We are a start-up that washes glass office fronts, and several building managers are waiting to try our first machines. We need a facade window cleaning robot that climbs and washes glass curtain walls by itself.

1. Sixty machines a year. The first go straight to users, and changes to the outside that they ask for should reach the next batch within weeks.
2. It works outdoors on upright glass, wet, from 2 to 45 °C. There is no cradle, winch, hose or power supply on the roof.
3. Horizontal frames between the panes stand up to 25 mm proud and are up to 50 mm wide. It must cross them unaided.
4. Each pass cleans a strip at least 300 mm wide. Used water is picked up and used again, not left to run down the wall.
5. It carries 1.5 litres of water.
6. It works for 0.6 hours on a charge, drawing up to 700 W, and charges from our existing chargers, which are made for seven-cell lithium packs (25.2 V nominal, 29.4 V full).
7. It weighs no more than 22 kg with water. Parked for the van, it fits a space 1.0 m wide, 1.2 m long and 0.35 m deep.
8. It can be stopped by a button on the machine and by radio, and it stops when the radio link is lost. A stop ends all motion but leaves the machine holding on to the glass.
9. A fall-arrest line runs up the wall from it. The line's energy absorber pulls with up to 3,900 N in a fall, and the machine must stay on the line.

---

## What the wall asks

I size for 20 kg at work, or 196 N. The frames mean that the robot must let go of the glass somewhere and take hold again further up. In a fall the line pulls with 3,900 N. Energy is 700 W × 0.6 h = 420 Wh.

## Getting over a frame

| Option | Result |
|---|---|
| Suction crawler | its skirt opens at a 25 mm step and the grip is lost |
| Three stepping arms | an arm with pad is about 4.1 kg, so 18.9 kg becomes 23.0: too heavy |
| Two stepping arms | one pad holds while the other steps: chosen |

A pad is 292 mm long over its free lip, so crossing a 50 mm frame takes a step of 342 mm. The links are 275 and 150 mm. With the body leaning 60 mm toward the holding pad, the other pad stands 319 mm beside its shoulder. It reaches from 271 mm below the shoulder to 202 above, 473 in all. The holding pad can stand at most 101 above its shoulder. With one pad over the frame and one still under it, 271 + 101 = 372 mm is therefore the limit, enough for the step.

The lifts move each pad 20 mm in and 40 out. One out and one in gives 60 mm, or 53 under the lip. The hoses under the tanks hang only about 23 mm off the glass, so the body must pass a frame with its lifts out, at up to 23 + 40 = 63 mm. The tail's 20° swing the roller out by about 480 × sin 20° = 164 mm.

## Hanging on one pad

At 65 kPa a pad is drawn on with about 2,700 N. Its eight friction blocks stand at a mean radius of 95 mm. On wet glass (friction 0.3) they hold 0.3 × 2,700 × 0.095 = 77 N m. The weight, 196 N at 0.324 m, twists the pad with about 63 N m, and leaning first cuts this to 52. At a friction of 0.175, as on soapy glass, only 45 N m is left, so pads must not be set on soapy glass. They step beside the strip being washed: with the body centred, their lips begin 225 mm from the middle, and the head ends at 204. On the next strip one pad stands on washed glass, which must have been wiped free of soap. Before one pad lets go, the controller therefore has the other's swivel twist it with 63 N m, within the drive's peak of 85. If it slips, both stay on.

| Axis | Needs | Has |
|---|---|---|
| Shoulder | 98 N × 0.259 m = 25 N m, both pads pulling | 50 rated, 100 peak |
| Elbow | 196 N × 0.339 m = 66 N m, holding | 50 rated; brake 0.5 × 160 = 80 |
| Swivel | 63 N m, holding | 34 rated, 85 peak; brake 3 × 38 = 114 |
| Pad lift | about 15 N at touchdown; friction in the bushes when it pushes the body out, to be tested | 300 N rated, 600 peak; the screw locks itself |
| Tail | 25 N × 0.265 m = 6.6 N m against the thrust | 19 N m rated |

The holding elbow and swivel exceed their ratings, so they stand on their brakes before the other pad lets go.

Shoulders and elbows share one joint: a frameless motor, a 160 to 1 strain wave reducer and a crossed roller bearing 50 × 66 × 8. It is 104 mm tall and can't stand in a pad 62 mm high. The swivel is therefore a worm stage with its motor lying beside it, carried by a four-point bearing. At 63 N m the bronze wheel's flanks bear an estimated 476 MPa of the 520 they endure. That is too close for an estimate: the real tooth contact has to be worked out and a wheel run under load before release, and a larger wheel fitted if it wears.

## A lip that finds the pane

The seal's lip stands 7 mm proud. If a friction block touches first, the far lip is 166 mm away across the pad, and 166 × tan 2.4° = 7 mm. It can close on a pane 2.4° off across the pad. Along it the far lip is 263 mm away, which leaves only 1.5°. This assumes that some 15 N lays the lip flat, which must be measured on the first moulding.

## Pressing the head on

The tail servo could press the head, but 14 N at the roller, 0.70 m below the pads, would then tilt the body on their rubber ankles with 10 N m. A ducted propeller blowing away from the wall presses both. Its estimated 25 N, acting 265 mm from the hinge while the servo yields, gives 25 × 265 / 480 = 14 N at the roller and 11 N toward the glass at the hinge. The price is power: 0.65 N m at 8,000 rpm is 545 W at the shaft, and the motor may draw 28 A × 25.2 V = 706 W. That is the whole budget, so on average the propeller must run below its rating. The controller adds up what all else draws and caps the propeller's current at the rest, so that the whole machine stays within 700 W.

The blades turn 12 mm inside the duct's mouth toward the glass and 34 mm inside the outer one, where a hand would reach them. Both mouths therefore have a grille. The inner one is printed in one piece with the duct's liner and has slots under 6 mm, through which a finger reaches 10. The outer one lies on the motor's cross and has slots under 8 mm, through which a finger reaches 20. Each covers about a quarter of its mouth.

## Keeping the water

A 370 mm roller scrubs under a spray bar. A drip valve opens at 20 kPa, well above the 6 kPa of the tanks' head. Blade and channel are bowed, with their ends 15 mm above the middle, so water runs to the middle and through a strainer into a sump. From there it passes return pump and 5 micron filter to the tanks.

## Pieces for sixty sets

| Pieces | Material | Process and what it asks |
|---|---|---|
| Covers, tail, duct guard, head hood, pad shells | PA12 | powder printing; walls of 1.3 to 1.6 mm, no moulds |
| Shoulder beam, upper arms, forearm plates, pad bases | 7075 | milled; ribs, keels and windows |
| Chassis, cross bracket | 5052, 1.5 mm | laser and brake |
| Joint housings, flanges, shafts | 6061, 7075 | turned, then milled |
| Worms, swivel gears | 42CrMo4 | turned; threaded or hobbed |
| Pad seals, friction blocks | EPDM, NR | pressed in moulds |
| Tanks | HDPE | rotational moulding |

Motors, reducers, bearings, brakes, pumps, valves, battery, propeller and sensors are bought.

## Power, stop and hoses

A 450 Wh pack feeds fused ways. Stop button, radio contact and controller lie in series with a contactor's coil, which cuts propeller and drives. The vacuum is fed ahead of it. Each pad has its own pump, and a check valve and a vent valve that stays shut without power.

A 5 mm cable and a 6 mm vacuum tube follow each arm, with slack loops at elbow and pad. Two fans move about 20 m³/h, so the torso's 48 W warm the air by 48 / 6.7 = 7 K.

## Building and servicing

Joints, swivels and lifts are built and tested as units. Switches, computer and vacuum pumps go on the chassis first, then shoulder beam, main board, cross bracket and tail servo. The tail is pinned on next. Tanks, torso covers, arms and hood follow, and the battery comes last. The battery comes off with two screws, and the roller's sleeve has a hook-and-loop seam. Four screws free the duct's outer guard and, under it, the cross with motor and propeller.

## Check against the brief

1. **Sixty a year, quick changes:** met for the printed covers. Tanks and rubber pieces need moulds.
2. **Outdoors, 2 to 45 °C:** to be tested. Battery and tanks ride along, so the roof supplies neither power nor water. Seams have sponge cord, and the boards are still to be varnished. At 45 °C the torso reaches 52 °C. The large bearings' 0.025 mm press in aluminium lasts only to about 50 °C, and above that only their caps hold them. Whether the caps' grip alone bears the joints' loads has to be worked out; if not, the seats need a tighter press.
3. **Frames:** reach and clearance suffice; crossing is to be tested.
4. **Strip and water:** met for width, with 368 mm wiped. Pick-up is to be tested.
5. **Water:** to be tested. A tank holds about 0.78 litres brimful, but the left one's vent opens 7 mm below its ceiling and spills some 0.04. That leaves about 1.5 litres, with no margin. Moulded walls vary by more than that, so the tanks must be made slightly larger.
6. **Run time:** 450 / 700 = 0.64 h on paper. The propeller's cap keeps the whole machine within 700 W. But 0.6 hours take 420 of the 450 Wh, which leaves 7%, and a cold pack gives less, so the run time is to be tested at 2 °C. It will probably take a larger pack, or one kept warm until the start. Whether the thrust that is left washes well is to be tested. The seven-cell pack suits the chargers.
7. **Mass and size:** my first estimate was 15 kg. The pieces sum to about 17.4 kg dry and 18.9 with water, without cables; to be weighed. Parked, it is about 0.85 × 1.06 × 0.27 m, aerial and harness included: met.
8. **Stop:** provided by the circuit. How long a pad holds without its pump is to be tested.
9. **Fall:** missed. The eye's net section bears 3,900 / (14 × 8) = 35 MPa. The beam's worst place is estimated at 335 MPa, to be tested, and that leaves less in hand than an anchorage needs. The chassis yields locally round its four beam screws and must be inspected and replaced after a fall.

Also open: shoulders, elbows and swivels have no hard stops and rely on absolute encoders, until step 2 below is done. There is no water trap, so the vacuum pumps must pass water.

## Next steps

The model that follows doesn't have the first two changes yet. All three steps hold up its release.

1. **Fall:** the beam breaks at about 570 MPa, so it has 570 / 335 = 1.7 in hand, and fall-arrest anchorages need 2. Strengthen beam and chassis to bear twice the fall's load, and prove it by a pull test. It has to be worked out where the beam needs more metal, and how its four screws can spread their load in the chassis's 1.5 mm sheet.
2. **Overrun:** missed. It could tear a holding pad's vacuum tube. Shoulders, elbows and swivels need fixed stops that bear their drives' peak torque. At a radius of 40 mm that is up to 100 / 0.04 = 2,500 N, and a place for such stops beside seals, screws and covers has to be worked out.
3. **Thrust and guards:** the 25 N are estimated at full power and without guards. Measure what the cap and the guards leave of them, and how far a hand bends the guards toward the blades.

design.py (build123d, millimetres) builds the pieces and their assembly, and ends with product, the parts list, where each made piece names the folder of its shop programs. Its other words: bodies: what moves as one, the first standing still; joins: how the copies of a body hold; joints: a tree, each at 0 in the pose drawn; stops: copies that meet at the end of a range; loops: pins that close a linkage; couples: gears, screws, belts and cables; cables: drawn only; order: each copy with the way it comes from, and how far; show: about six seconds of the product at work; stands: false if it is held, hung or bolted down; carries: the load of its use; yearly: how many are made in a year; spec: the ratings, loads, sizes and flows of such a product; drives: what moves each axis; tools: tool points with their payload; balances: it walks, flies, swims or balances. Part 1 of 6:

FILE: design.py
"""Facade window cleaning robot: two stepping arms with suction pads, and a tail with a ducted propeller and a cleaning head.

Pieces are drawn as the robot lies on the glass: X across the wall, Y up it from the shoulders, Z out of the glass.
"""

import math

from build123d import *


# ---------------------------------------------------------------- skeleton
SHOULDER_X = 65
UPPER_ARM = 275
FOREARM = 150
DROOP = 5.5
OUTPUT_Z = 198  # output faces of shoulders and elbows
LIFT_IN, LIFT_OUT = 20, 40  # stroke of a pad
HINGE_Y, HINGE_Z = -392, 96
DUCT_Y = -657
ROLLER_Y, ROLLER_Z = -872, 28  # the pile is pressed 2 on the glass
SKIN = 1.3  # wall of covers
SHELL = 1.6  # wall of printed pieces that carry load
LIP_BACK, LIP_STEP, LIP_H, SEAM_CORD, SEAM_SQUEEZE = 3.6, 2, 5, 2, 0.6  # a tray's lip carries a sponge cord, which the cover's wall presses
LUG_GAP, LUG_FOAM = 1, 1.5  # round the tether lug, where it leaves the torso

# ---------------------------------------------------------------- fasteners
PITCH = {2: 0.4, 2.5: 0.45, 3: 0.5, 4: 0.7, 5: 0.8, 6: 1}
TAP_DRILL = {2: 1.6, 2.5: 2.05, 3: 2.5, 4: 3.3, 5: 4.2, 6: 5}
CLEAR = {2.5: 2.9, 3: 3.4, 4: 4.5, 5: 5.5, 6: 6.6}
PILOT = 2.3  # for 2.9 tapping screws in PA12
DRILL_POINT, MILL_CORNER = 140, 4.4
CLINCH_HOLE = {3: 4.2, 5: 6.4}  # for self-clinching nuts
SLIP = 0.03  # comes off pilots and shafts that are put in by hand
PRESS = 0.008  # interference at a rolling bearing's ring
RING_PRESS = 0.025  # the same at the large outer rings; their aluminium seats keep it up to 50 C
NIP = 0.1  # a large ring stands so far proud of its seat, so that its retainer bears on it first
LEAD_IN = 0.4  # chamfer at the mouth of a milled seat
BOND = 0.1  # comes off round seats that are bonded
GRIP = 0.05  # interference of a bush or a rod
GROMMETS = {5: (8, 1.5, 12, 1.8), 6: (11, 1.5, 15, 2), 8: (11, 1.5, 15, 2), 12: (16, 1.5, 21, 2), 19: (25, 1.5, 31, 2)}  # by bore: hole, panel, flange's diameter and thickness
HARNESS_WAYS = [(5, (-3.6, 0)), (6, (3.2, 0)), (2, (-1, -5))]  # a sealing grommet closes round the arm's cable, its tube and, on the left of the nose, the beacon's lead
PLUG_HOLE, PLUG_WELL = 10, 11  # a hole plug snaps behind the lip of its well

# ---------------------------------------------------------------- rotary joint, z = 0 at its output face
JOINT_D, JOINT_TOP_D = 82, 80
JOINT_PILOT = 50  # H7/f7 between output flange and arm
SEAL_D, SEAL_OD, SEAL_W = 55, 63, 4
RING_D, RING_OD, RING_W = 50, 66, 8  # crossed roller bearing; the swivel's four-point bearing has the same sizes
CAP_TOP, RING_TOP = -2.5, -7
RING_LOW, RING_MID = RING_TOP - RING_W, (RING_D + RING_OD) / 2
CLAMP_D, CLAMP_T = 53, 2
CUP_TOP = RING_LOW - CLAMP_T  # the flexspline's boss
CUP_BORE, CUP_BOSS = 16, 5
SPLINE_D, SPLINE_W, SPLINE_TOP = 70, 7.5, CUP_TOP - 21.5
SPLINE_LOW = SPLINE_TOP - SPLINE_W
GEAR_FLANGE, SPLIT_Z = -32.5, -42  # top and underside of the gear housing's lower flange
WEB_TOP, SEAT_Z = -49.5, -51.5  # the joint stands on the frame at SEAT_Z
SEAT_D = 70
STATOR_D, STATOR_BORE, STACK, END_TURN, STACK_TOP = 60, 43, 10, 4.5, -57.5
ROTOR_BORE, AIR_GAP = 33, 0.6
STACK_LOW = STACK_TOP - STACK
SHIELD_D, SHIELD_TOP, SHIELD_LOW = 69.6, -74.5, -77
TOP_BEARING, LOW_BEARING = WEB_TOP - 1, -75  # top of the shaft's upper bearing, underside of its lower one
BRAKE_D, BRAKE_L = 46, 14
BRAKE_LOW = SHIELD_LOW - BRAKE_L
SHAFT_D, SHAFT_BORE, SHAFT_TOP, SHAFT_LOW = 8, 3.5, -33.5, BRAKE_LOW - 3
KEY_W, KEY_L, KEY_DEEP, KEYS_Z = 2, 8, 1.2, (-46, -83.5)
JOINT_STANDOFF, JOINT_BOARD_D, BOARD_T = 25, 68, 1.6
JOINT_PLUG_R, JOINT_PLUGS = 28, {"motor": 270, "encoder": 236, "brake": 28, "bus A": -55, "bus B": 0, "bus C": 55}  # degrees round the board; the bus sockets face outward
BUS_PEG_R, BUS_PEG_D = 29.2, 3  # each Micro-Fit bus socket snaps into a hole
JOINT_BOARD_TOP = SHIELD_LOW - JOINT_STANDOFF
# The rotor's angle is read inductively behind the brake, so that the output's magnet is the only one near the board.
ENCODER_LOW, ENCODER_GAP, ENCODER_DISC_D = BRAKE_LOW - 1.5, 0.6, 32
MAGNET_D, MAGNET_T, MAGNET_LOW = 6, 2.5, JOINT_BOARD_TOP + 2.4  # 1.2 over the chip
ENCODER_ROD_D, ENCODER_ROD_LOW, ENCODER_STUD, ENCODER_STUD_L = 3, MAGNET_LOW + MAGNET_T, 2, 5
ENCODER_BUSH_D, ENCODER_BUSH_L = 4.5, 5  # in the motor shaft's end; it centres the rod over the chip
BARREL_SEAL = (79, 2)  # O-ring between a joint and the cover round it: bore, cord


def circle_of(diameter, count, start=0):
    return [(round(diameter / 2 * math.cos(a), 4), round(diameter / 2 * math.sin(a), 4)) for a in (math.radians(start + 360 * k / count) for k in range(count))]


def both(*points):
    """The points, and their mirror images in the middle plane."""
    return [*points, *((-p[0], *p[1:]) for p in points[::-1])]


OUTPUT_HOLES = circle_of(40, 8, 22.5)
OUTPUT_DOWEL = (20, 0)
CUP_HOLES = circle_of(24, 8)
CAP_HOLES = circle_of(73, 8, 22.5)
SPLINE_HOLES = circle_of(62, 12)
SEAT_HOLES = circle_of(76, 8, 22.5)
SHIELD_HOLES = circle_of(64.8, 4, 45)
BRAKE_HOLES = circle_of(40, 3, 30)
JOINT_BOARD_HOLES = circle_of(54, 3, 90)
MOTOR_LEAD_HOLE = (0, -26)

# ---------------------------------------------------------------- frames
PLATE_T = 8
PLATE_TOP = OUTPUT_Z + SEAT_Z
PLATE_LOW = PLATE_TOP - PLATE_T
PLATE_RING, PLATE_CORNER = 41.5, 8.5
KEEL_T, KEEL_H = 2.5, 16  # two keels under the beam and under each forearm plate stiffen them out of the plane of the glass
SHEET, BEND_R = 1.5, 2
CHASSIS_X, CHASSIS_LOW, CHASSIS_Y = 44, 104, (-48, -368)
WING_END, WING_PLAN = -202, [(162, CHASSIS_Y[0], 8), (162, -80, 8), (124, -100, 8), (124, -202, 8)]
CHASSIS_TAPER = [(-318, PLATE_LOW), (-330, 117)]  # (y, height) of the side flanges
BEAM_HOLES = both((55, -58), (55, -97))
TETHER_EYE, TETHER_LUG = (-138, 0), (40, 13)  # the lug's radii at the shoulder and at the eye
SHACKLE_D, SHACKLE_PIN, SHACKLE_JAW, SHACKLE_L, SHACKLE_TURN = 6.5, 8, 12, 26, 140  # it lies behind the left arm
TETHER = [(-194, 47), (-240, 102), (-265, 133), (-273, 161), (-278, 192), (-298, 305), (-304, 340), (-306, 372), (-308, 412), (-309, 428), (-310, 459), (-322, 620)]  # the safety line, up the wall
RADIO_Y, RADIO_SCREWS = -26, [(0, 14), (0, -14)]
RADIO_HOLES = [(x, RADIO_Y + y) for x, y in RADIO_SCREWS]
TORSO_SCREWS = both((150, -69), (114, -137))
BOARD_HOLES, MAIN_BOARD, MAIN_BOARD_Y, MAIN_STANDOFF = both((55, -110), (55, -190)), (126, 94), -150, 20
MAIN_BOARD_CORNER, MAIN_PLUGS = 4, {"supply": (-14, 41), "drives": (0, 15), "stop": (13.5, -2), "computer": (14, 41), "beacon": (-30, 3), "servo": (-25, -41), "tail": (-4, -40.5)}
for hand, s in (("right", 1), ("left", -1)):
    for name, place in (("shoulder", (s * 36, 40.5)), ("arm", (s * 22, 14)), ("pump", (s * 58, 20)), ("valve", (s * 58, 6)), ("fan", (s * 58, -10)), ("sensor", (13 + 5 * s, -41)), ("water", (34 + 4.5 * s, -41))):
        MAIN_PLUGS[f"{hand} {name}"] = place
PUMP_AT, PUMP_HOLES = (90, -92), both((24, -18))
VALVE_AT, VALVE_HOLES = (90, -172), both((20, 0))
BATTERY, BATTERY_Y, BATTERY_HOLES = (162, 154, 49), -125, [(0, -62), (0, -192)]
BATTERY_PLUG, BATTERY_PLUG_AT, BATTERY_SOCKET_HOLES = (14, 10), (23, -61), both((12, 0))
SWITCH_Y, SWITCH_HOLES = -85, [(-24, 0), (24, 0)]
CONTACTOR_Y, CONTACTOR_HOLES = -207, both((12, 0))
COMPUTER_Y, COMPUTER_HOLES = -144, both((24, 29), (24, -29))
FILTER, FILTER_Y, FILTER_HOLES, EAR_T = (34, 30, 54), -226, both((22, 0)), 3
CHASSIS_GROMMET = (22, -262)
BRACKET_X, BRACKET_FLANGE_X, BRACKET_Y, BRACKET_DEEP = 157, 141, (-322, -370), 18
BRACKET_TOP = CHASSIS_LOW
BRACKET_HOLES = both((30, -336), (30, -356))
BRACKET_MID = sum(BRACKET_Y) / 2
WATER_PUMP_X, WATER_PUMP_HOLES = 78, [(-16, 0), (16, 0)]
BRACKET_COVER_SCREWS = both((136, BRACKET_MID))
LUG_X, LUG_T, LUG_R, LUG_HOLES_Y, PIN_D, BUSH_D = 150, 10, 11, (-334, -358), 10, 12
PIN_HEAD_X, PIN_CLIP_X = 166, 135
HINGE_FLOAT, FORK_PLAY = 1.5, 0.15  # the right lug locates the printed neck, and the left one floats so much more each way; play at each side of the rod end's ball

# ---------------------------------------------------------------- upper arm
LINK_LOW, LINK_DECK, LID_T = OUTPUT_Z - 2, OUTPUT_Z + 16, 1  # a bonded and screwed lid closes the arm to a box
LINK_TOP = LINK_DECK + LID_T
LINK_R = (38, 31)  # at the shoulder and the elbow
LINK_HUB, LINK_WELLS, LINK_SKIN, LINK_WALL, LINK_RIB, LINK_CORNER = 5, (72, 58), 1, 1.6, 1.6, 5.5
LINK_EYE, LINK_MOAT, LINK_MOAT_FLOOR = 30, 54, 4  # an eye lightens each hub, and a moat round it the shoulder's
LINK_NODES, LID_SCREW_INSET, LID_BOSS = (109, 190), 3.5, 6.5  # the bulkheads
ARM_COVER_SCREWS = [(96, 14), (176, 14)]
BEACON, BEACON_AT, BEACON_HOLES = (46, 46, 14), (61, -2), [(51, -9), (71, -9)]
ARM_COVER_TOP = 228
ARM_COVER_PLAN = [(-38, -12, 12), (30, -12, 30), (60, 0, 30), (222, -2, 30), (255, -34, 33), (309, -34, 33), (309, 34.5, 33), (30, 44, 200), (-38, 41, 36)]

# ---------------------------------------------------------------- forearm and pad lift
FOREARM_LOW, FOREARM_SEAM, FOREARM_TOP = 86, 114, 188
FOREARM_PLAN = [(44.5, 99.5, 44.5), (-76, -8, 30), (-76, -159, 44), (-46, -189, 44), (15, -189, 44), (44.5, -159, 44)]  # upright, from the right elbow
INLET_AT, INLET_TURN = (52, 22, FOREARM_TOP + 0.5), 30  # along the forearm; the harness enters its face where the upper arm never passes
SCOOP_AT, SCOOP_W = (60, -39, 179), 16  # the vacuum tube leaves here, low enough for the upper arm to pass
FOREARM_SCREWS = [(86, 20), (86, -20), (177, 0)]  # along the forearm
ROD_D, ROD_Y, ROD_BUSH, ROD_BUSH_L = 14, 40, 16, 12
GUIDE_LOW, GUIDE_TOP, GUIDE_R = 88, 120, 10.5
BUSH_FLANGE = (20, 1)
BOSS_LOW, BOSS_TOP = GUIDE_LOW + BUSH_FLANGE[1], GUIDE_TOP - BUSH_FLANGE[1]  # the bushes stop on their flanges
BLOCK, BLOCK_LOW, BLOCK_HOLES = 38, 103, both((14, 14), (14, -14))
LEDGE_TOP = 107
LIFT_MODULE, LIFT_TEETH, PINION_TEETH, LIFT_GEAR_Z = 1, 38, 32, (95, 101)
LIFT_CENTRES = LIFT_MODULE * (LIFT_TEETH + PINION_TEETH) / 2
LIFT_BEARING_Z = 105
LIFT_SCREW_D, LIFT_LEAD, LIFT_SCREW_TOP = 10, 2, 152
LIFT_NUT_HOLES = circle_of(23, 3)
SMALL_MOTOR_D, SMALL_MOTOR_HOLES = 28, circle_of(22, 4, 45)
HOME_SWITCH_X = 17  # from the lead screw
YOKE_LOW, YOKE_DISC, YOKE_BAR, YOKE_TOP = 47, 53, 51.5, 64
YOKE_HOLES = circle_of(38, 4, 45)
ROD_CLIP_Z = GUIDE_TOP + LIFT_OUT
ROD_TOP = ROD_CLIP_Z + 3

# ---------------------------------------------------------------- pad and swivel
PAD_W, PAD_L = 192, 286
PAD_RADII = (480, 58, 140)  # side, corner, end
PAD_DECK, PAD_SKIN, PAD_FLOOR, PAD_BASE_T = 10, 1, 2, 6  # the base's top; its thickness between the ribs, under the swivel's feet and at the ribs
PAD_BASE_Z, PAD_BASE_INSET, PAD_SCREW_INSET, PAD_SCREWS = PAD_DECK - PAD_SKIN, 4, 12.5, 12
SEAL_FLANGE, PAD_SPIGOT = PAD_BASE_Z - 2, 6  # the screws go into blind spigots that pass tight through the seal
PAD_TOP, PAD_DISH_R, PAD_DISH_Z = 62, 55, 49
PAD_ROWS = [(7, 1.5), (17, 2), (27, 4), (37, 8), (46, 14), (53, 21), (58, 30), (61, 40), (PAD_TOP, 50)]  # (height, inset)
PAD_PORT, PAD_GAUGE, PAD_FITTING, PAD_SOCKET = (-52, -96), (-34, 62), (-6, -94), (24, -104)  # the vacuum is read in the upper half, clear of water
PAD_EYE_Y, PAD_EYE_Z = 139, 23  # a sensor in the nose looks along the glass for frames
FRICTION_BLOCKS, FRICTION_BLOCK, FRICTION_CORNER = both((57, 58, 0), (57, -58, 0), (21, 106, 90), (21, -106, 90)), (22, 40), 6  # (x, y, turn)
TREAD_W, TREAD_DEEP, TREAD_PITCH = 1.5, 2.5, 8  # grooves that let the water film out
SWIVEL_TURN = -100  # lays the worm and its motor across the pad's lower half
SWIVEL_LOW, WORM_Z, SWIVEL_RING_Z = 12, 29, 39
SWIVEL_OD, SWIVEL_SKIRT, SWIVEL_BORE, SWIVEL_CAP_D = 71, 66, 62, 89
DISH_SEAL = (SWIVEL_CAP_D - 1.8, SWIVEL_CAP_D + 4.2, 2.5)  # foam between the swivel's cap and the pad's shell: inside, outside, height
SWIVEL_LOBES, LOBE_R = [circle_of(77, 1, angle)[0] for angle in (80, 150, 210, 280, 0)], 5.5
WORM_MODULE, WORM_D, WHEEL_TEETH, WHEEL_W = 1.5, 18, 38, 12
WORM_LEAD = math.pi * WORM_MODULE
WORM_ANGLE = math.degrees(math.atan(WORM_MODULE / WORM_D))
WORM_X = (WORM_D + WORM_MODULE * WHEEL_TEETH) / 2
WORM_THREAD, WORM_SHOULDERS, WORM_BEARING, WORM_FACE = 12, (-35, 19), (10, 26, 8), -42
WORM_BACKLASH = 0.04
WORM_CAP_T, WORM_CAP_HOLES, TUNNEL_R = 6, both((12, -12), (12, 12)), 15
WORM_SHIM = 0.5  # nominal; it is chosen on assembly to leave the worm 0 to 0.02 of end play
SWIVEL_MOTOR_D, SWIVEL_MOTOR_L, SWIVEL_SHAFT = 32, 124, 8  # gearhead 36, motor 62, brake and encoder 26; it lies beside the worm
SPUR_TEETH, SPUR_W, SPUR_HUB, SPUR_GAP = 32, 5, (16, 5), 3.5  # two like gears from motor to worm, clear of the cap's screws
SWIVEL_DRIVE, SWIVEL_DRIVE_AT, SWIVEL_DRIVE_HOLES = (55, 40, 18), (20, 72), both((18, 0))
WHEEL_HOLES = circle_of(34, 4)

# ---------------------------------------------------------------- torso skin
TORSO_PLAN = both((131, -208, 14), (142, -103, 20), (180, -82, 12), (185, -50, 9), (109, -28, 10), (109, 45, 44))
TRAY_LOW, TORSO_SEAM, TORSO_TOP = 84, 130, 194
TORSO_ROWS = [(TORSO_SEAM, 0), (172, 0), (180, 2), (191, 11), (TORSO_TOP, 17)]
TRAY_ROWS = [(TORSO_SEAM, 0), (100, 0), (89, 2), (TRAY_LOW, 8)]
BATTERY_FUNNEL = [(TRAY_LOW, 3), (TRAY_LOW + 6, 0.4), (TRAY_LOW + 10, 0.4)]  # (height, play) of the battery's mouth
SOCKET_Z, SOCKET_D, EXHAUST = 115.5, 18, (112, 102)  # the charging socket lies on the right ear, under the arm
# Two fans blow 20 m3/h over the vacuum pumps, which holds the torso's 48 W to 7 K. The air leaves between the shoulders, and along the computer through the waist.
FAN, FAN_AT, FAN_HOLES, AIR_OUTLET = (50, 50, 15), (118, -68), [(20, -20), (-20, 20)], (0, 4)  # all on the side toward the glass
LOUVRE_D, LOUVRE_T, LOUVRE_PITCH, LOUVRE_GAP = 47, 4, 5, 3.4  # the slats shed water outward
HOOD_TOP, HOOD_EAVE, NOSE_X, NOSE_Y = 246, 231, 22, 44
HOOD_SIDE = [(104, -140, 60), (98, 0, 12), (NOSE_X, 0, 4), (NOSE_X, NOSE_Y, 12)]
HOOD_END = (-191, -172)  # at the foot and at the crown
HOOD_WEDGE = [(NOSE_X, 0), (NOSE_X, -12), (109, -162)]  # the arms swing outside this line
HOOD_SCREWS = both((24, -56), (84, -168))
PANEL, PANEL_T, PANEL_Y, BUTTON_D = (46, 44), 2, -124, 16
CAMERA_Y, CAMERA_D = 24, 14
NOSE_GROMMET = (15, 234)  # (y, z)
AERIAL_Z, SHORT_AERIAL = 216, (-58, 172)
WAIST_Y, WAIST_TOP, WAIST_SCREW_Y = (-204, -324), 178, -264
STOP_Y, STOP_Z, STOP_D, STOP_PLINTH = -224, 190, 16, 29  # the stop button faces the operator in the middle of the waist, and stands proud of the torso
TANK, TANK_Y, TANK_LOW, TANK_R, TANK_WALL, STRAP_Z, STRAP_W = (82, 100, 116), -261, 50, 20, 2, 122, 12
TANK_MOUTH, TANK_MOUTH_Y, STRAP_T, STRAP_SPAN = 24, 18, 1.2, 60
FILLER_Y, FILLER_HOLE, FILLER_D, FILLER_H, FILLER_PITCH = 18, 28, 32, 12, 3  # the tanks are filled as the robot lies on its pads
STRAP_GROOVE = 2  # it keeps the tank from sliding out of its strap
BRACKET_COVER_X, BRACKET_COVER_Y, BRACKET_COVER_Z = 183, (-316, -374), (70, 120)
SONAR_AT, SONAR_D, SONAR_DIP = (163, -311, 90), 18, 20  # they look under the torso at the glass ahead of the tail
PLUG_AT, PLUG_TURN, PLUG_L = (-116, -350), -8, 48

# ---------------------------------------------------------------- tail
SERVO_Y, SERVO_Z, SERVO_X, SERVO_R, SERVO_L = -297, 126, (-39.5, 2.5), 20, 74
SERVO_HOLES = [(x, y) for x in (-32, -5) for y in (-252, -290)]
CRANK, CRANK_LEAN, CRANK_T, CRANK_HOLES = 31, 15, 6, circle_of(16, 4, 45)
CRANK_PIN = (SERVO_Y - CRANK * math.sin(math.radians(CRANK_LEAN)), SERVO_Z + CRANK * math.cos(math.radians(CRANK_LEAN)))
ROD_END, BALL_W, BUFFER_D, BUFFER_L = 30, 9, 25, 30
HORN_PIN = (CRANK_PIN[0] - 2 * ROD_END - BUFFER_L, CRANK_PIN[1])
NECK_PLAN = both((157, -528, 2), (172, -436, 10), (183, -425, 6), (183, -378, 6))
NECK_LOW, NECK_TOP = 80, 131
VENT_PLAN = [(106, -461, 6), (134, -502, 6), (164, -461, 6)]
NECK_HOSES, NECK_DRAINS, DRAIN_D = both((80, -438)), both((153.5, -513)), 4
BAY, BAY_Y, BAY_HOLES = (104, 46), -454, both((59, 16), (59, -16))
SPEED_CONTROLLER_HOLES = [(-30, 0), (30, 0)]
NECK_GROMMET, SPIGOT_X, SPIGOT_D, HOSE_X, HOSE_Z = (-26, -407), 70, 26, 80, 90
DUCT_D, DUCT_X, DUCT_TOP_Y, DUCT_CORNER, DUCT_Z = 305, 169, -486, 85, (77, 135)
LINER_T, BELL_R, LEAD_WAY, LEAD_WAY_D = 1.3, 12, (15, 121), 10
CROSS_W, CROSS_T, CROSS_HUB, CROSS_HOLES = 12, 3, 36, circle_of(DUCT_D - 11, 4)
GUARD_SLOTS, GUARD_DEEP, GUARD_SEAT = (6, 8), (7, 5), 2  # toward the glass, and outside: a finger reaches 10 through slots of 6 and 20 through slots of 8, and the blades turn 12 and 34 behind them
OUTRUNNER_D, OUTRUNNER_L, OUTRUNNER_HOLES = 42, 34, circle_of(25, 4, 45)
PROPELLER_D, PROPELLER_PITCH, PROPELLER_TURN = 301, 203, 113

# ---------------------------------------------------------------- cleaning head
HEAD_X, HEAD_REAR, HEAD_LOW, HEAD_TOP, HEAD_LIP = 186, -826, 8, 105, -850
HEAD_SECTION = [(-934, -20, 1), (HEAD_REAR, -20, 1), (HEAD_REAR, HEAD_TOP, 5), (-903, HEAD_TOP, 14), (-934, 52, 30)]  # (y, z, radius)
END_CAP_X, END_CAP_GAP = (150, 204), 0.3
HANG = END_CAP_GAP + SKIN - HEAD_SECTION[0][0]  # shoulders above the floor
HEAD_SCREWS = both((50, -838), (135, -838))
SIDE_T = 4
SIDE_SCREWS = [(-832, 62), (-886, 99), (-928, 40)]
END_CAP_SCREWS = [(-908, 56), (-836, 92), (-836, 33)]
CHANNEL_SCREWS = [(-914, 30), (-912, 41)]
ROLLER_D, ROLLER_L, TUBE_D, TUBE_WALL, TUBE_L = 60, 370, 32, 1, 360
BELT_PITCH, BELT_W, PULLEY_TEETH, BELT_TEETH = 3, 6, 30, 67
BELT_CENTRES, BELT_LEAN = (BELT_TEETH - PULLEY_TEETH) * BELT_PITCH / 2, 15
ROLLER_MOTOR = (ROLLER_Y + BELT_CENTRES * math.sin(math.radians(BELT_LEAN)), ROLLER_Z + BELT_CENTRES * math.cos(math.radians(BELT_LEAN)))
ROLLER_MOTOR_HOLES, MOTOR_PLATE_HOLES, BELT_TAKE_UP = circle_of(25, 4, 45), both((22, 0)), 1.5  # the motor's plate slides so far each way; its two screws stand clear of pulley and belt
ROLLER_MOTOR_X, ROLLER_MOTOR_D, ROLLER_MOTOR_L = HEAD_X - SIDE_T, 32, 80
PULLEY_X, PULLEY_W = 192.2, 9
SPRAY_AT, SPRAY_D, SPRAY_BORE, SPRAY_START, JETS = (-837, 46), 6, 4, 8, [30 + 35 * k for k in range(5)]
BLADE_Y, BOW_R, CHANNEL_Z, GUTTER_TOP = -922, 1150, (5, 66), -902  # blade and channel are bowed: their ends stand 15 above the middle
WRINGER_AT, WRINGER_D, WRINGER_WALL = (-894, 50), 8, 1  # it presses 3 into the pile, where this rises from the channel
DRIP_RIB, RETURN_HOSE_AT = [(-889, HEAD_TOP - 1), (-899, 60)], (0, -891, 92)  # the rib leads what runs down inside the hood into the channel
BLADE_T, BLADE_H, STRIP_T, BLADE_Z, BLADE_SCREWS = 2, 22, 1.5, 16, [-165 + 66 * k for k in range(6)]
BLADE_PROUD, PIP_D, PIP_H = 1.5, 6, 1.8  # the glass bends the blade over; pips stop the strip at a tenth of squeeze
WHEEL_D, WHEEL_T, WHEELS_Y, AXLE_D = 24, 7.6, (-847, -914), 5

ON_BASE = (Align.CENTER, Align.CENTER, Align.MIN)
ACROSS = Plane.YZ  # sketches in (y, z), extruded along x


# ================================================================ sketches and features
def outline(corners, inset=0):
    """A face from corners (x, y, radius), anticlockwise, moved inward by inset."""
    points, rounds = [Vector(c[0], c[1]) for c in corners], []
    for before, here, after, corner in zip(points[-1:] + points, points, points[1:] + points[:1], corners):
        a, b = (here - before).normalized(), (after - here).normalized()
        turn = math.atan2(a.cross(b).Z, a.dot(b))
        left = Vector(-a.Y - b.Y, a.X + b.X).normalized()
        here += left * (inset / math.cos(turn / 2))
        radius = corner[2] and max(corner[2] - math.copysign(1, turn) * inset, 1)
        run = radius * abs(math.tan(turn / 2))
        rounds.append((here - a * run, here + left * math.copysign(radius / math.cos(turn / 2) - radius, turn), here + b * run))
    edges = []
    for (start, middle, end), following in zip(rounds, rounds[1:] + rounds[:1]):
        if (end - start).length > 1e-6:
            edges.append(Edge.make_three_point_arc(start, middle, end))
        if (following[0] - end).length > 1e-6:
            edges.append(Edge.make_line(end, following[0]))
    return Face(Wire(edges))


def oval(inset=0):
    """The pad's outline of eight tangent arcs."""
    side, corner, end = PAD_RADII
    a, b = Vector(PAD_W / 2 - side, 0), Vector(0, PAD_L / 2 - end)
    way, apart = (b - a).normalized(), (b - a).length
    along = ((side - corner) ** 2 - (end - corner) ** 2 + apart**2) / (2 * apart)
    centre = a + way * along + Vector(-way.Y, way.X) * math.sqrt((side - corner) ** 2 - along**2)
    u, v = (centre - a).normalized(), (centre - b).normalized()
    p, m, q = (centre + w * (corner - inset) for w in (u, (u + v).normalized(), v))
    half = [((p.X, -p.Y), (PAD_W / 2 - inset, 0), (p.X, p.Y)), ((p.X, p.Y), (m.X, m.Y), (q.X, q.Y)),
            ((q.X, q.Y), (0, PAD_L / 2 - inset), (-q.X, q.Y)), ((-q.X, q.Y), (-m.X, m.Y), (-p.X, p.Y))]
    return Face(Wire([Edge.make_three_point_arc(*((s * x, s * y) for x, y in arc)) for s in (1, -1) for arc in half]))


def level(z, face):
    return face.moved(Pos(0, 0, z))


def across(x, face):
    return face.moved(ACROSS.offset(x).location)


def tiers(plan, rows, wall=0):
    """Sections of a cover from its open rim to its closed end, at rows (height, inset). With wall: those of the room in it."""
    way, sections = math.copysign(1, rows[-1][0] - rows[0][0]), []
    line = [Vector(inset, way * z) for z, inset in rows]
    runs = [(b - a).normalized() for a, b in zip(line, line[1:])]
    for k, (point, a, b) in enumerate(zip(line, runs[:1] + runs, runs + [Vector(1, 0)])):
        point += Vector(a.Y + b.Y, -a.X - b.X) * (wall / (1 + a.dot(b))) - Vector(0, 0.5 * (k == 0 and wall > 0))
        sections.append(level(way * point.Y, plan(point.X)))
    return sections


def chamfered(profile):
    """(diameter, z) points of a turned profile, from corners that may name a chamfer as their third size."""
    points = []
    for before, here, after in zip(profile[-1:] + profile, profile, profile[1:] + profile[:1]):
        for other in (before, after) if len(here) > 2 else (None,):
            step = Vector(other[0] / 2 - here[0] / 2, other[1] - here[1]).normalized() * here[2] if other else Vector()
            points.append((round(here[0] + 2 * step.X, 4), round(here[1] + step.Y, 4)))
    return points


def half_section(profile):
    return Face(Wire.make_polygon([(d / 2, 0, z) for d, z in chamfered(profile)]))


def teeth(module, count, backlash=0.1, shift=0, most=math.inf):
    """An involute wheel of 20 degrees, with a tooth on +x; shift moves the flanks outward, and most limits the tip's radius."""
    pitch, base = module * count / 2, module * count / 2 * math.cos(math.radians(20))
    root, tip = pitch + shift - 1.25 * module, min(pitch + shift + module, most)
    unwound = lambda r: math.sqrt(max(r * r / base**2 - 1, 0)) - math.acos(min(base / r, 1))
    half = lambda r: (math.pi * module / 2 + 2 * shift * math.tan(math.radians(20)) - backlash) / (2 * pitch) + unwound(pitch) - unwound(r)
    spot = lambda r, a: (r * math.cos(a), r * math.sin(a))
    edges, step = [], 2 * math.pi / count
    for a in (k * step for k in range(count)):
        up, down = ([spot(r, a + s * half(r)) for r in (root, pitch + shift, tip)] for s in (-1, 1))
        edges += [Edge.make_three_point_arc(*up), Edge.make_line(up[2], down[2]), Edge.make_three_point_arc(*down[::-1]), Edge.make_line(down[0], spot(root, a + step - half(root)))]
    return Face(Wire(edges))


def posts(points, diameter, low, high, mode=Mode.ADD, plane=Plane.XY):
    """Cylinders between two heights."""
    add([Solid.make_cylinder(diameter / 2, abs(high - low), Plane(plane.from_local_coords((x, y, min(low, high))), plane.x_dir, plane.z_dir)) for x, y in points], mode=mode)


def holes(points, diameter, low, high, plane=Plane.XY):
    posts(points, diameter, low, high, Mode.SUBTRACT, plane)


def drill_depth(thread, depth):
    return depth + 3 * PITCH[thread]


def tapped(points, thread, mouth, depth, plane=Plane.XY):
    """Blind tapped holes from the height mouth; depth is negative downward. The tap drill goes three pitches further."""
    way, core = math.copysign(1, depth), TAP_DRILL[thread]
    floor = mouth + way * drill_depth(thread, abs(depth))
    tip = floor + way * core / 2 / math.tan(math.radians(DRILL_POINT / 2))
    hole = Solid.revolve(half_section([(0, mouth), (thread, mouth), (thread, mouth + depth), (core, mouth + depth), (core, floor), (0, tip)]), 360, Axis.Z)
    add([hole.moved(plane.location * Pos(x, y)) for x, y in points], mode=Mode.SUBTRACT)


def lead_ins(points, diameter, mouth, way=-1, plane=Plane.XY):
    """Chamfers at the mouths of bores, which run from the height mouth that way."""
    cone = Solid.revolve(half_section([(0, mouth), (diameter + 2 * LEAD_IN, mouth), (diameter, mouth + way * LEAD_IN), (0, mouth + way * LEAD_IN)]), 360, Axis.Z)
    add([cone.moved(plane.location * Pos(x, y)) for x, y in points], mode=Mode.SUBTRACT)


def block(x, y, z, mode=Mode.ADD):
    """A box between two values of each coordinate."""
    add(Solid.make_box(*(abs(b - a) for a, b in (x, y, z)), Plane((min(x), min(y), min(z)))), mode=mode)


def plug_wells(points, low, top):
    holes(points, PLUG_WELL, low, top - SKIN)
    holes(points, PLUG_HOLE, low, top)


def top_edges(builder, axis=Axis.Z, end=-1):
    return builder.faces().sort_by(axis)[end].outer_wire().edges()


def turned_by(angle, points):
    c, s = math.cos(math.radians(angle)), math.sin(math.radians(angle))
    return [(p[0] * c - p[1] * s, p[0] * s + p[1] * c, *p[2:]) for p in points]


def shifted(by, points):
    return [(p[0] + by[0], p[1] + by[1], *p[2:]) for p in points]


def oblong(x, y, radius):
    return [(min(x), min(y), radius), (max(x), min(y), radius), (max(x), max(y), radius), (min(x), max(y), radius)]


def centred(size, radius, at=(0, 0)):
    return shifted(at, oblong((-size[0] / 2, size[0] / 2), (-size[1] / 2, size[1] / 2), radius))


def waisted(length, first, second):
    """The outline round two circles on the x axis."""
    a = math.acos((first - second) / length)
    p, q = (first * math.cos(a), first * math.sin(a)), (length + second * math.cos(a), second * math.sin(a))
    return Face(Wire([Edge.make_three_point_arc(p, (-first, 0), (p[0], -p[1])), Edge.make_line((p[0], -p[1]), (q[0], -q[1])),
                      Edge.make_three_point_arc((q[0], -q[1]), (length + second, 0), q), Edge.make_line(q, p)]))


def milled(*faces):
    """The outline round several faces, with the inside corners that a mill leaves."""
    rim = faces[0].fuse(*faces[1:]).clean().face().outer_wire()
    return Face(rim.offset_2d(MILL_CORNER).offset_2d(-MILL_CORNER))


def disc(centre, diameter):
    return Face(Wire.make_circle(diameter / 2, Plane((*centre, 0))))


def lobed(core, screws, lobe):
    return milled(disc((0, 0), core), *(disc(screw, lobe) for screw in screws))


def cells(plan, kept, radius=MILL_CORNER):
    """The pockets that a mill clears in a plan, between the faces that are kept."""
    roomy = [face for face in (plan - kept).faces() if face.area > 10 * radius**2]
    return [Face(face.outer_wire().offset_2d(-radius).offset_2d(radius)) for face in roomy]


def trim(plan, low, high):
    """Takes off a joint's rim what stands outside the plan."""
    extrude(level(low, Face(Wire.make_circle(JOINT_D), [plan.outer_wire()])), high - low, UP, mode=Mode.SUBTRACT)


ALONG = Plane((0, 0, 0), (1, 0, 0), (0, -1, 0))  # sketches in (x, z); its heights are -y
UP = (0, 0, 1)
RIGHTWARD = (1, 0, 0)
UNION_D, UNION_BOSS, UNION_GRIP = 14, 19, 6  # the vacuum union in a pad's shell


# ================================================================ torso skin
def torso_plan(inset):
    return outline(TORSO_PLAN, inset)


SHOULDERS = [(-SHOULDER_X, 0), (SHOULDER_X, 0)]


def tether_lug(grow=0):
    return waisted(-TETHER_EYE[0] - SHOULDER_X, *(radius + grow for radius in TETHER_LUG)).moved(Pos(SHOULDERS[0]) * Rot(0, 0, 180))


BARREL_D, BARREL_BORE, BARREL_GROOVE, COAMING = JOINT_D + 4.6, JOINT_D + 1.4, 2.6, 3
HATCH, NOSE_WAY = both((66, -186, 6), (70, -104, 8), (30, -70, 8)), ((0, 8), 30)


def barrel_mouths(centres, top):
    """Where a joint leaves its cover: a collar with the groove of an O-ring."""
    groove = top - SKIN - BARREL_GROOVE
    posts(centres, BARREL_D, top - 6, top)
    holes(centres, BARREL_BORE, top - 9, groove - SKIN)
    holes(centres, BARREL_BORE, groove, top - SKIN)
    holes(centres, JOINT_TOP_D + 1, top - 9, top)


def make_torso_cover():
    with BuildPart() as room:
        loft(tiers(torso_plan, TORSO_ROWS, SKIN), ruled=True)
        posts(SHOULDERS, BARREL_BORE, TORSO_SEAM, TORSO_TOP - 8)
        holes(TORSO_SCREWS, PLUG_WELL + 2 * SKIN, PLATE_LOW, TORSO_TOP)  # screw wells
        holes(HOOD_SCREWS, 9, TORSO_TOP - 4, TORSO_TOP)
    with BuildPart() as cover:
        loft(tiers(torso_plan, TORSO_ROWS), ruled=True)
        posts(SHOULDERS, BARREL_D, 160, TORSO_TOP)  # barrels round the shoulder joints
        add(room.part, mode=Mode.SUBTRACT)
        barrel_mouths(SHOULDERS, TORSO_TOP)
        plug_wells(TORSO_SCREWS, PLATE_LOW + 2.5, TORSO_TOP)
        holes(TORSO_SCREWS, CLEAR[3] + 0.5, PLATE_LOW, TORSO_TOP)
        holes(HOOD_SCREWS, 4, TORSO_TOP - 4, TORSO_TOP)  # heat-set inserts
        extrude([level(TORSO_TOP, face) for face in (outline(HATCH, -SKIN), disc(NOSE_WAY[0], NOSE_WAY[1] + 2 * SKIN))], COAMING, UP)  # rain that gets under the hood runs round these rims
        extrude([level(TORSO_TOP - 6, face) for face in (outline(HATCH), disc(*NOSE_WAY))], 6 + COAMING, UP, mode=Mode.SUBTRACT)  # to the main board, and to the nose
        block((-CHASSIS_X - 0.5, CHASSIS_X + 0.5), (-200, -212), (TORSO_SEAM, WAIST_TOP + 0.5), Mode.SUBTRACT)  # the waist leaves here
        extrude(level(TORSO_SEAM, tether_lug(LUG_GAP)), PLATE_TOP + LUG_GAP - TORSO_SEAM, UP, mode=Mode.SUBTRACT)  # and the tether eye here
        posts([SHORT_AERIAL], 12, -43, -46, plane=ALONG)
        holes([SHORT_AERIAL], 6.5, -38, -46, ALONG)
        holes([SHORT_AERIAL], 10.5, -36, -43, ALONG)
    return cover.part


EAR_TIP, EAR_ROOT = (Vector(corner[:2]) for corner in TORSO_PLAN[3:5])
SOCKET_SEAT = Plane((EAR_TIP + EAR_ROOT) / 2 + Vector(0, 0, SOCKET_Z), EAR_TIP - EAR_ROOT, (EAR_ROOT - EAR_TIP).cross(Vector(UP)))


def battery_mouth(wall=0):
    return [level(z, outline(centred(BATTERY[:2], 8, (0, BATTERY_Y)), -play - wall)) for z, play in BATTERY_FUNNEL]


def seam_lip(plan, seam):
    """A tray's lip inside its cover: a step that locates the cover, and a back for the cord."""
    extrude(level(seam - LIP_STEP, plan(SKIN - 0.6)), LIP_STEP, UP)
    extrude(level(seam, plan(SKIN + 0.25)), LIP_STEP, UP)
    extrude(level(seam, plan(SKIN + SEAM_CORD - SEAM_SQUEEZE)), LIP_H, UP)
    extrude(level(seam - LIP_STEP, plan(LIP_BACK)), LIP_STEP + LIP_H, UP, mode=Mode.SUBTRACT)


def seam_cord(plan, seam):
    path = level(seam + LIP_STEP + SEAM_CORD / 2, plan(SKIN + SEAM_CORD / 2 - SEAM_SQUEEZE)).outer_wire()
    return Solid.sweep(Face(Wire.make_circle(SEAM_CORD / 2, Plane(path @ 0, z_dir=path % 0))), path)


def make_torso_seal():
    with BuildPart() as cord:
        add(seam_cord(torso_plan, TORSO_SEAM))
        block((-CHASSIS_X - 0.5, CHASSIS_X + 0.5), (-200, -212), (TORSO_SEAM, PLATE_LOW), Mode.SUBTRACT)
    return cord.part


def make_lug_seal():
    with BuildPart() as foam:
        extrude(level(PLATE_LOW - LUG_FOAM, tether_lug(LUG_FOAM)), PLATE_T + 2 * LUG_FOAM, UP)
        extrude(level(PLATE_LOW, tether_lug()), PLATE_T, UP, mode=Mode.SUBTRACT)
        extrude(level(TORSO_SEAM, torso_plan(-1) - torso_plan(2)), TORSO_TOP - TORSO_SEAM, UP, mode=Mode.INTERSECT)
    return foam.part


FANS = both(FAN_AT)
FAN_SCREWS, FAN_SEAT, FAN_SCREW_SEAT = both(*shifted(FAN_AT, FAN_HOLES)), TRAY_LOW + LOUVRE_T, TRAY_LOW + 2.5


def louvre_slots():
    """The ways through a round louvre in the tray's floor; they rise inward at 45 degrees."""
    slot = [(0, TRAY_LOW, 0), (LOUVRE_GAP, TRAY_LOW, 0), (LOUVRE_GAP + LOUVRE_T, FAN_SEAT, 0), (LOUVRE_T, FAN_SEAT, 0)]
    with BuildPart() as slots:
        extrude([across(-LOUVRE_D, outline(shifted((k * LOUVRE_PITCH - (LOUVRE_GAP + LOUVRE_T) / 2, 0), slot))) for k in range(-4, 5)], 2 * LOUVRE_D, RIGHTWARD)
        posts([(0, 0)], LOUVRE_D, TRAY_LOW, FAN_SEAT, Mode.INTERSECT)
    return slots.part


def make_torso_tray():
    slots = louvre_slots()
    with BuildPart() as tongue:  # it fills the cover's slot under the tether lug
        extrude(level(TORSO_SEAM, torso_plan(0)), PLATE_LOW - LUG_GAP - TORSO_SEAM, UP)
        extrude(level(TORSO_SEAM + LIP_STEP, torso_plan(SKIN)), PLATE_LOW - TORSO_SEAM, UP, mode=Mode.SUBTRACT)
        extrude(level(TORSO_SEAM, torso_plan(2 * SKIN)), LIP_STEP, UP, mode=Mode.SUBTRACT)
        extrude(level(TORSO_SEAM, tether_lug(LUG_GAP - 0.2)), PLATE_LOW - TORSO_SEAM, UP, mode=Mode.INTERSECT)
    with BuildPart() as room:
        loft(tiers(torso_plan, TRAY_ROWS, SKIN), ruled=True)
    with BuildPart() as tray:
        loft(tiers(torso_plan, TRAY_ROWS), ruled=True)
        add(room.part, mode=Mode.SUBTRACT)
        seam_lip(torso_plan, TORSO_SEAM)
        extrude([level(TRAY_LOW + 1, milled(disc((0, 0), FAN[0]), *(disc((s * x, y), 10) for x, y in FAN_HOLES)).moved(Pos(s * FAN_AT[0], FAN_AT[1]))) for s in (1, -1)], LOUVRE_T - 1, UP)
        posts([AIR_OUTLET], FAN[0], TRAY_LOW + 1, FAN_SEAT)
        add([slots.moved(Pos(centre)) for centre in (*FANS, AIR_OUTLET)], mode=Mode.SUBTRACT)
        holes(FAN_SCREWS, 6.2, TRAY_LOW, FAN_SCREW_SEAT)
        holes(FAN_SCREWS, CLEAR[3], TRAY_LOW, FAN_SEAT)
        posts(TORSO_SCREWS, 8, TRAY_LOW + 1, PLATE_LOW - SHEET)
        holes(TORSO_SCREWS, 4, PLATE_LOW - SHEET - 8, PLATE_LOW)  # heat-set inserts
        add(tongue.part)
        loft(battery_mouth(SKIN), ruled=True)
        loft(battery_mouth(), ruled=True, mode=Mode.SUBTRACT)
        holes([(0, 0)], SOCKET_D + 0.3, -3, 1, SOCKET_SEAT)
        holes(both(EXHAUST), TUBE_OD + 0.5, -TORSO_PLAN[0][1] - 3, -TORSO_PLAN[0][1], ALONG)  # the vacuum pumps blow out here
        block((-CHASSIS_X - 0.5, CHASSIS_X + 0.5), (-203.5, -212), (CHASSIS_LOW - 3, PLATE_LOW), Mode.SUBTRACT)
        holes(both((100, TRAY_LOW + 16)), DRAIN_D, -TORSO_PLAN[0][1] - 3, -TORSO_PLAN[0][1], ALONG)  # drains
    return tray.part


def hood_body(inset):
    foot, crown = (level(z, outline(both((96, y, 18), *HOOD_SIDE), inset)) for z, y in zip((TORSO_TOP, HOOD_TOP - inset), HOOD_END))
    with BuildPart() as body:
        loft([foot, crown], ruled=True)
        fillet(top_edges(body), 9 - inset)
    return body.part


def make_hood():
    hole, panel, flange, _ = GROMMETS[12]
    swing = lambda s: outline([(s * x, y, 0) for x, y in [(NOSE_X, 6), *HOOD_WEDGE[1:], (140, -162), (140, 6)][::s]])
    with BuildPart() as room:
        add(hood_body(SKIN))
        for s in (1, -1):  # walls behind the arms
            wall = outline([(s * x, y, 0) for x, y in [*shifted((-SKIN - 0.2, 0), HOOD_WEDGE), *HOOD_WEDGE[::-1]][::s]])
            extrude(level(TORSO_TOP, wall), HOOD_TOP - TORSO_TOP, UP, mode=Mode.SUBTRACT)
        holes(HOOD_SCREWS, 9.6, TORSO_TOP, HOOD_TOP)
        extrude(level(HOOD_TOP - 5, outline(centred((PANEL[0] + 4, PANEL[1] + 4), 4, (0, PANEL_Y)))), 5, UP, mode=Mode.SUBTRACT)
    with BuildPart() as hood:
        add(hood_body(0))
        add(room.part, mode=Mode.SUBTRACT)
        for s in (1, -1):
            extrude(level(TORSO_TOP, swing(s)), HOOD_EAVE - TORSO_TOP, UP, mode=Mode.SUBTRACT)
            posts([NOSE_GROMMET], flange + 2.8, s * (NOSE_X - 8), s * NOSE_X, plane=ACROSS)
            holes([NOSE_GROMMET], flange + 0.2, s * (NOSE_X - 8), s * (NOSE_X - panel), ACROSS)
            holes([NOSE_GROMMET], hole, s * (NOSE_X - 8), s * NOSE_X, ACROSS)
        holes(HOOD_SCREWS, 6.6, TORSO_TOP + 2, HOOD_TOP)
        holes(HOOD_SCREWS, CLEAR[3], TORSO_TOP, HOOD_TOP)
        extrude(level(HOOD_TOP - 3, outline(centred((PANEL[0] + 0.6, PANEL[1] + 0.6), 2.3, (0, PANEL_Y)))), 3, UP, mode=Mode.SUBTRACT)
        holes([(0, PANEL_Y - 4)], 30, HOOD_TOP - 6, HOOD_TOP)
        holes([(0, CAMERA_Y)], CAMERA_D + 0.3, HOOD_TOP - 8, HOOD_TOP)
        holes([(0, AERIAL_Z)], 6.5, -NOSE_Y + 3, -NOSE_Y, ALONG)
    return hood.part


def make_switch_panel():
    with BuildPart() as panel:
        extrude(outline(centred(PANEL, 2)), PANEL_T)
        holes([(0, -4)], BUTTON_D + 0.2, 0, PANEL_T)
    return panel.part


def cap(corners, low, high, radius, inset=0):
    """A prism with its upper edge rounded; with inset, the room in it."""
    with BuildPart() as body:
        extrude(level(low, outline(corners, inset)), high - inset - low, UP)
        fillet(top_edges(body), radius - inset)
    return body.part

def make_waist_cover():
    plan = oblong((-CHASSIS_X, CHASSIS_X), (WAIST_Y[0] + 20, WAIST_Y[1]), 13)
    servo_top = SERVO_Z + SERVO_R
    with BuildPart() as cover:
        add(cap(plan, PLATE_LOW, WAIST_TOP, 12))
        add(cap(plan, PLATE_LOW, WAIST_TOP, 12, SKIN), mode=Mode.SUBTRACT)
        block((-50, 50), (WAIST_Y[0], 0), (0, WAIST_TOP), Mode.SUBTRACT)  # open toward the torso
        posts([(-5, WAIST_SCREW_Y)], PLUG_WELL + 2 * SKIN, servo_top, WAIST_TOP - 1)
        plug_wells([(-5, WAIST_SCREW_Y)], servo_top + 3, WAIST_TOP)
        holes([(-5, WAIST_SCREW_Y)], CLEAR[4], servo_top, WAIST_TOP)
        posts([(0, STOP_Y)], STOP_PLINTH, WAIST_TOP - 1, STOP_Z)
        holes([(0, STOP_Y)], STOP_PLINTH - 2 * SHELL, WAIST_TOP - 3, STOP_Z - 2 * SHELL)
        holes([(0, STOP_Y)], STOP_D + 0.3, WAIST_TOP, STOP_Z)
        block((-15.5, 15.5), (WAIST_Y[1], WAIST_Y[1] + 12), (PLATE_LOW, WAIST_TOP - 5), Mode.SUBTRACT)  # the link leaves here
    return cover.part


def tank_body(inset=0):
    low, high = (STRAP_Z - TANK_LOW + s * (STRAP_W + 1) / 2 for s in (-1, 1))
    rows = [(inset, 0), (low - 3, 0), (low, STRAP_GROOVE), (high, STRAP_GROOVE), (high + 3, 0), (TANK[2] - inset, 0)]
    with BuildPart() as body:
        loft([level(z, outline(centred(TANK[:2], TANK_R), inset + groove)) for z, groove in rows], ruled=True)
        fillet(top_edges(body) + top_edges(body, end=0), 12 - inset)
    return body.part


def make_tank():
    with BuildPart() as tank:
        add(tank_body())
        add(tank_body(TANK_WALL), mode=Mode.SUBTRACT)
        holes([(0, TANK_MOUTH_Y)], TANK_MOUTH, 0, 5)
        holes([(0, FILLER_Y)], FILLER_HOLE, TANK[2] - 5, TANK[2])
    return tank.part


SONARS = [Pos(at) * Rot(-90 - SONAR_DIP, 0, 0) for at in both(SONAR_AT)]


def make_bracket_cover():
    plan, (low, high) = oblong((-BRACKET_COVER_X, BRACKET_COVER_X), BRACKET_COVER_Y, 7), BRACKET_COVER_Z
    with BuildPart() as cover:
        add(cap(plan, low, high, 6))
        for seat in SONARS:
            posts([(0, 0)], SONAR_D + 10, -12, 0, plane=Plane(seat))
        add(cap(plan, low, high, 6, SKIN), mode=Mode.SUBTRACT)
        posts(BRACKET_COVER_SCREWS, 8, BRACKET_TOP, high - 1)
        holes(BRACKET_COVER_SCREWS, PILOT, BRACKET_TOP, BRACKET_TOP + 10)
        block((-CHASSIS_X - 0.5, CHASSIS_X + 0.5), (BRACKET_COVER_Y[0], CHASSIS_TAPER[1][0] - 1), (low, high), Mode.SUBTRACT)  # for the chassis
        for s in (1, -1):
            block((s * (LUG_X - 7), s * (LUG_X + 7)), (BRACKET_COVER_Y[1], BRACKET_COVER_Y[1] + 3), (low, BRACKET_TOP + 2), Mode.SUBTRACT)  # for the lugs
        for seat in SONARS:
            holes([(0, 0)], SONAR_D + 7, -14, -SKIN, Plane(seat))
            holes([(0, 0)], SONAR_D + 0.3, -SKIN, 0, Plane(seat))
        holes([PLUG_AT], 16.3, high - 3, high)
    return cover.part


# ================================================================ arm skin
def link_plan(grow=0):
    return waisted(UPPER_ARM, LINK_R[0] + grow, LINK_R[1] + grow)


def make_right_arm_cover():
    with BuildPart() as cover:
        add(cap(ARM_COVER_PLAN, LINK_LOW + 1, ARM_COVER_TOP, 11))
        add(cap(ARM_COVER_PLAN, LINK_LOW + 1, ARM_COVER_TOP, 11, SKIN), mode=Mode.SUBTRACT)
        extrude(level(LINK_LOW, link_plan(0.3)), LINK_TOP - LINK_LOW, UP, mode=Mode.SUBTRACT)
        block((-45, -5), (-20, 14), (LINK_LOW, LINK_TOP), Mode.SUBTRACT)  # the skirt ends short of the shoulder's hub
        posts(ARM_COVER_SCREWS, 8, LINK_TOP, ARM_COVER_TOP - 1)
        holes(ARM_COVER_SCREWS, PILOT, LINK_TOP, LINK_TOP + 11)
    return cover.part


def make_left_arm_cover():
    with BuildPart() as cover:
        add(mirror(make_right_arm_cover(), Plane.XZ, mode=Mode.PRIVATE))
        extrude(level(LINK_TOP, outline(centred((BEACON[0] + 1, BEACON[1] + 1), 5.5, BEACON_AT))), 20, UP, mode=Mode.SUBTRACT)
    return cover.part


FOREARM_OUTLINE = turned_by(90 + DROOP, FOREARM_PLAN)  # x runs from the right elbow to the pad, y outward
INLET = {s: Pos(INLET_AT[0], s * INLET_AT[1], INLET_AT[2]) * Rot(0, 0, -s * INLET_TURN) for s in (1, -1)}
FOREARM_OUTLET, OUTLET_L = (FOREARM + 10, 66, 158), 16  # the cable to the pad leaves the outer side
RODS = [(FOREARM, ROD_Y), (FOREARM, -ROD_Y)]


def forearm_plan(inset):
    return outline(FOREARM_OUTLINE, inset)


def make_forearm_seal():
    """It lies about z = 0, and is turned over for the left forearm."""
    with BuildPart() as cord:
        add(seam_cord(forearm_plan, -LIP_STEP - SEAM_CORD / 2))
    return cord.part


def scoop(grow=0):
    x, y, z = SCOOP_AT
    section = outline([(x, z - 8, 0), (x + 8, z - 8, 6), (x + 36, FOREARM_TOP + 2, 0), (x, FOREARM_TOP + 2, 0)], -grow)
    return Solid.extrude(section.moved(ALONG.offset(SCOOP_W / 2 + grow - y).location), (0, SCOOP_W + 2 * grow, 0))


def make_right_forearm_cover():
    inlet, spout, mouth = GROMMETS[12], GROMMETS[5], -FOREARM_OUTLET[1]
    with BuildPart() as room:
        add(cap(FOREARM_OUTLINE, FOREARM_SEAM, FOREARM_TOP, 20, SKIN))
        posts([(0, 0)], BARREL_BORE, FOREARM_SEAM, FOREARM_TOP - 8)
        holes(FOREARM_SCREWS, 9.6, PLATE_TOP, FOREARM_TOP)  # screw wells
        add(scoop(GROMMETS[6][1]), mode=Mode.SUBTRACT)
    with BuildPart() as cover:
        add(cap(FOREARM_OUTLINE, FOREARM_SEAM, FOREARM_TOP, 20))
        posts([(0, 0)], BARREL_D, 160, FOREARM_TOP - 0.5)  # barrel round the elbow joint
        add(room.part, mode=Mode.SUBTRACT)
        barrel_mouths([(0, 0)], FOREARM_TOP)
        posts([INLET_AT[:2]], inlet[2] + 4, INLET_AT[2] - inlet[1], INLET_AT[2])
        holes([INLET_AT[:2]], inlet[2] + 0.4, INLET_AT[2] - 5, INLET_AT[2] - inlet[1])
        holes([INLET_AT[:2]], inlet[0], INLET_AT[2] - 5, INLET_AT[2])
        add(scoop(), mode=Mode.SUBTRACT)
        holes([SCOOP_AT[1:]], GROMMETS[6][0], SCOOP_AT[0] - 3, SCOOP_AT[0], ACROSS)
        holes(FOREARM_SCREWS, 6.6, PLATE_TOP + 3, FOREARM_TOP)
        holes(FOREARM_SCREWS, CLEAR[3], PLATE_TOP, FOREARM_TOP)
        posts([FOREARM_OUTLET[::2]], 18, mouth + OUTLET_L, mouth, plane=ALONG)
        holes([FOREARM_OUTLET[::2]], spout[2] + 2, mouth + OUTLET_L + 4, mouth + spout[1], ALONG)
        holes([FOREARM_OUTLET[::2]], spout[0], mouth + OUTLET_L, mouth, ALONG)
    return cover.part


def make_left_forearm_cover():
    with BuildPart() as cover:
        add(mirror(make_right_forearm_cover(), Plane.XZ, mode=Mode.PRIVATE))
    return cover.part


def make_right_forearm_tray():
    with BuildPart() as room:
        extrude(level(FOREARM_LOW + SKIN, outline(FOREARM_OUTLINE, SKIN)), FOREARM_SEAM - FOREARM_LOW, UP)
        fillet(top_edges(room, end=0), 7 - SKIN)
    with BuildPart() as tray:
        extrude(level(FOREARM_LOW, outline(FOREARM_OUTLINE)), FOREARM_SEAM - FOREARM_LOW, UP)
        fillet(top_edges(tray, end=0), 7)
        add(room.part, mode=Mode.SUBTRACT)
        seam_lip(forearm_plan, FOREARM_SEAM)
        posts(FOREARM_SCREWS, 8, FOREARM_LOW + 1, PLATE_LOW)
        holes(FOREARM_SCREWS, 4, PLATE_LOW - 8, PLATE_LOW)  # heat-set inserts
        holes(RODS, 2 * GUIDE_R + 0.6, FOREARM_LOW, FOREARM_LOW + 8)
        holes([(FOREARM, 0)], LIFT_SCREW_D + 2, FOREARM_LOW, FOREARM_LOW + SKIN)
        holes([(0, FOREARM_LOW + 10)], DRAIN_D, FOREARM + 34, FOREARM + 44, ACROSS)  # drain
    return tray.part


def make_left_forearm_tray():
    with BuildPart() as tray:
        add(mirror(make_right_forearm_tray(), Plane.XZ, mode=Mode.PRIVATE))
    return tray.part


PAD_RIM = oval(PAD_SCREW_INSET).outer_wire()
PAD_RIM_START = PAD_RIM.param_at_point((PAD_W / 2 - PAD_SCREW_INSET, 0))
PAD_STATIONS = [(PAD_RIM_START + (k + 0.5) / PAD_SCREWS) % 1 for k in range(PAD_SCREWS)]
PAD_HOLES = [(round(p.X, 2), round(p.Y, 2)) for p in map(PAD_RIM.position_at, PAD_STATIONS)]
PAD_FITTING_Z, PAD_BOSS, PAD_WEB = 61, PAD_SPIGOT + 3, 2  # a web ties each screw's boss to the wall
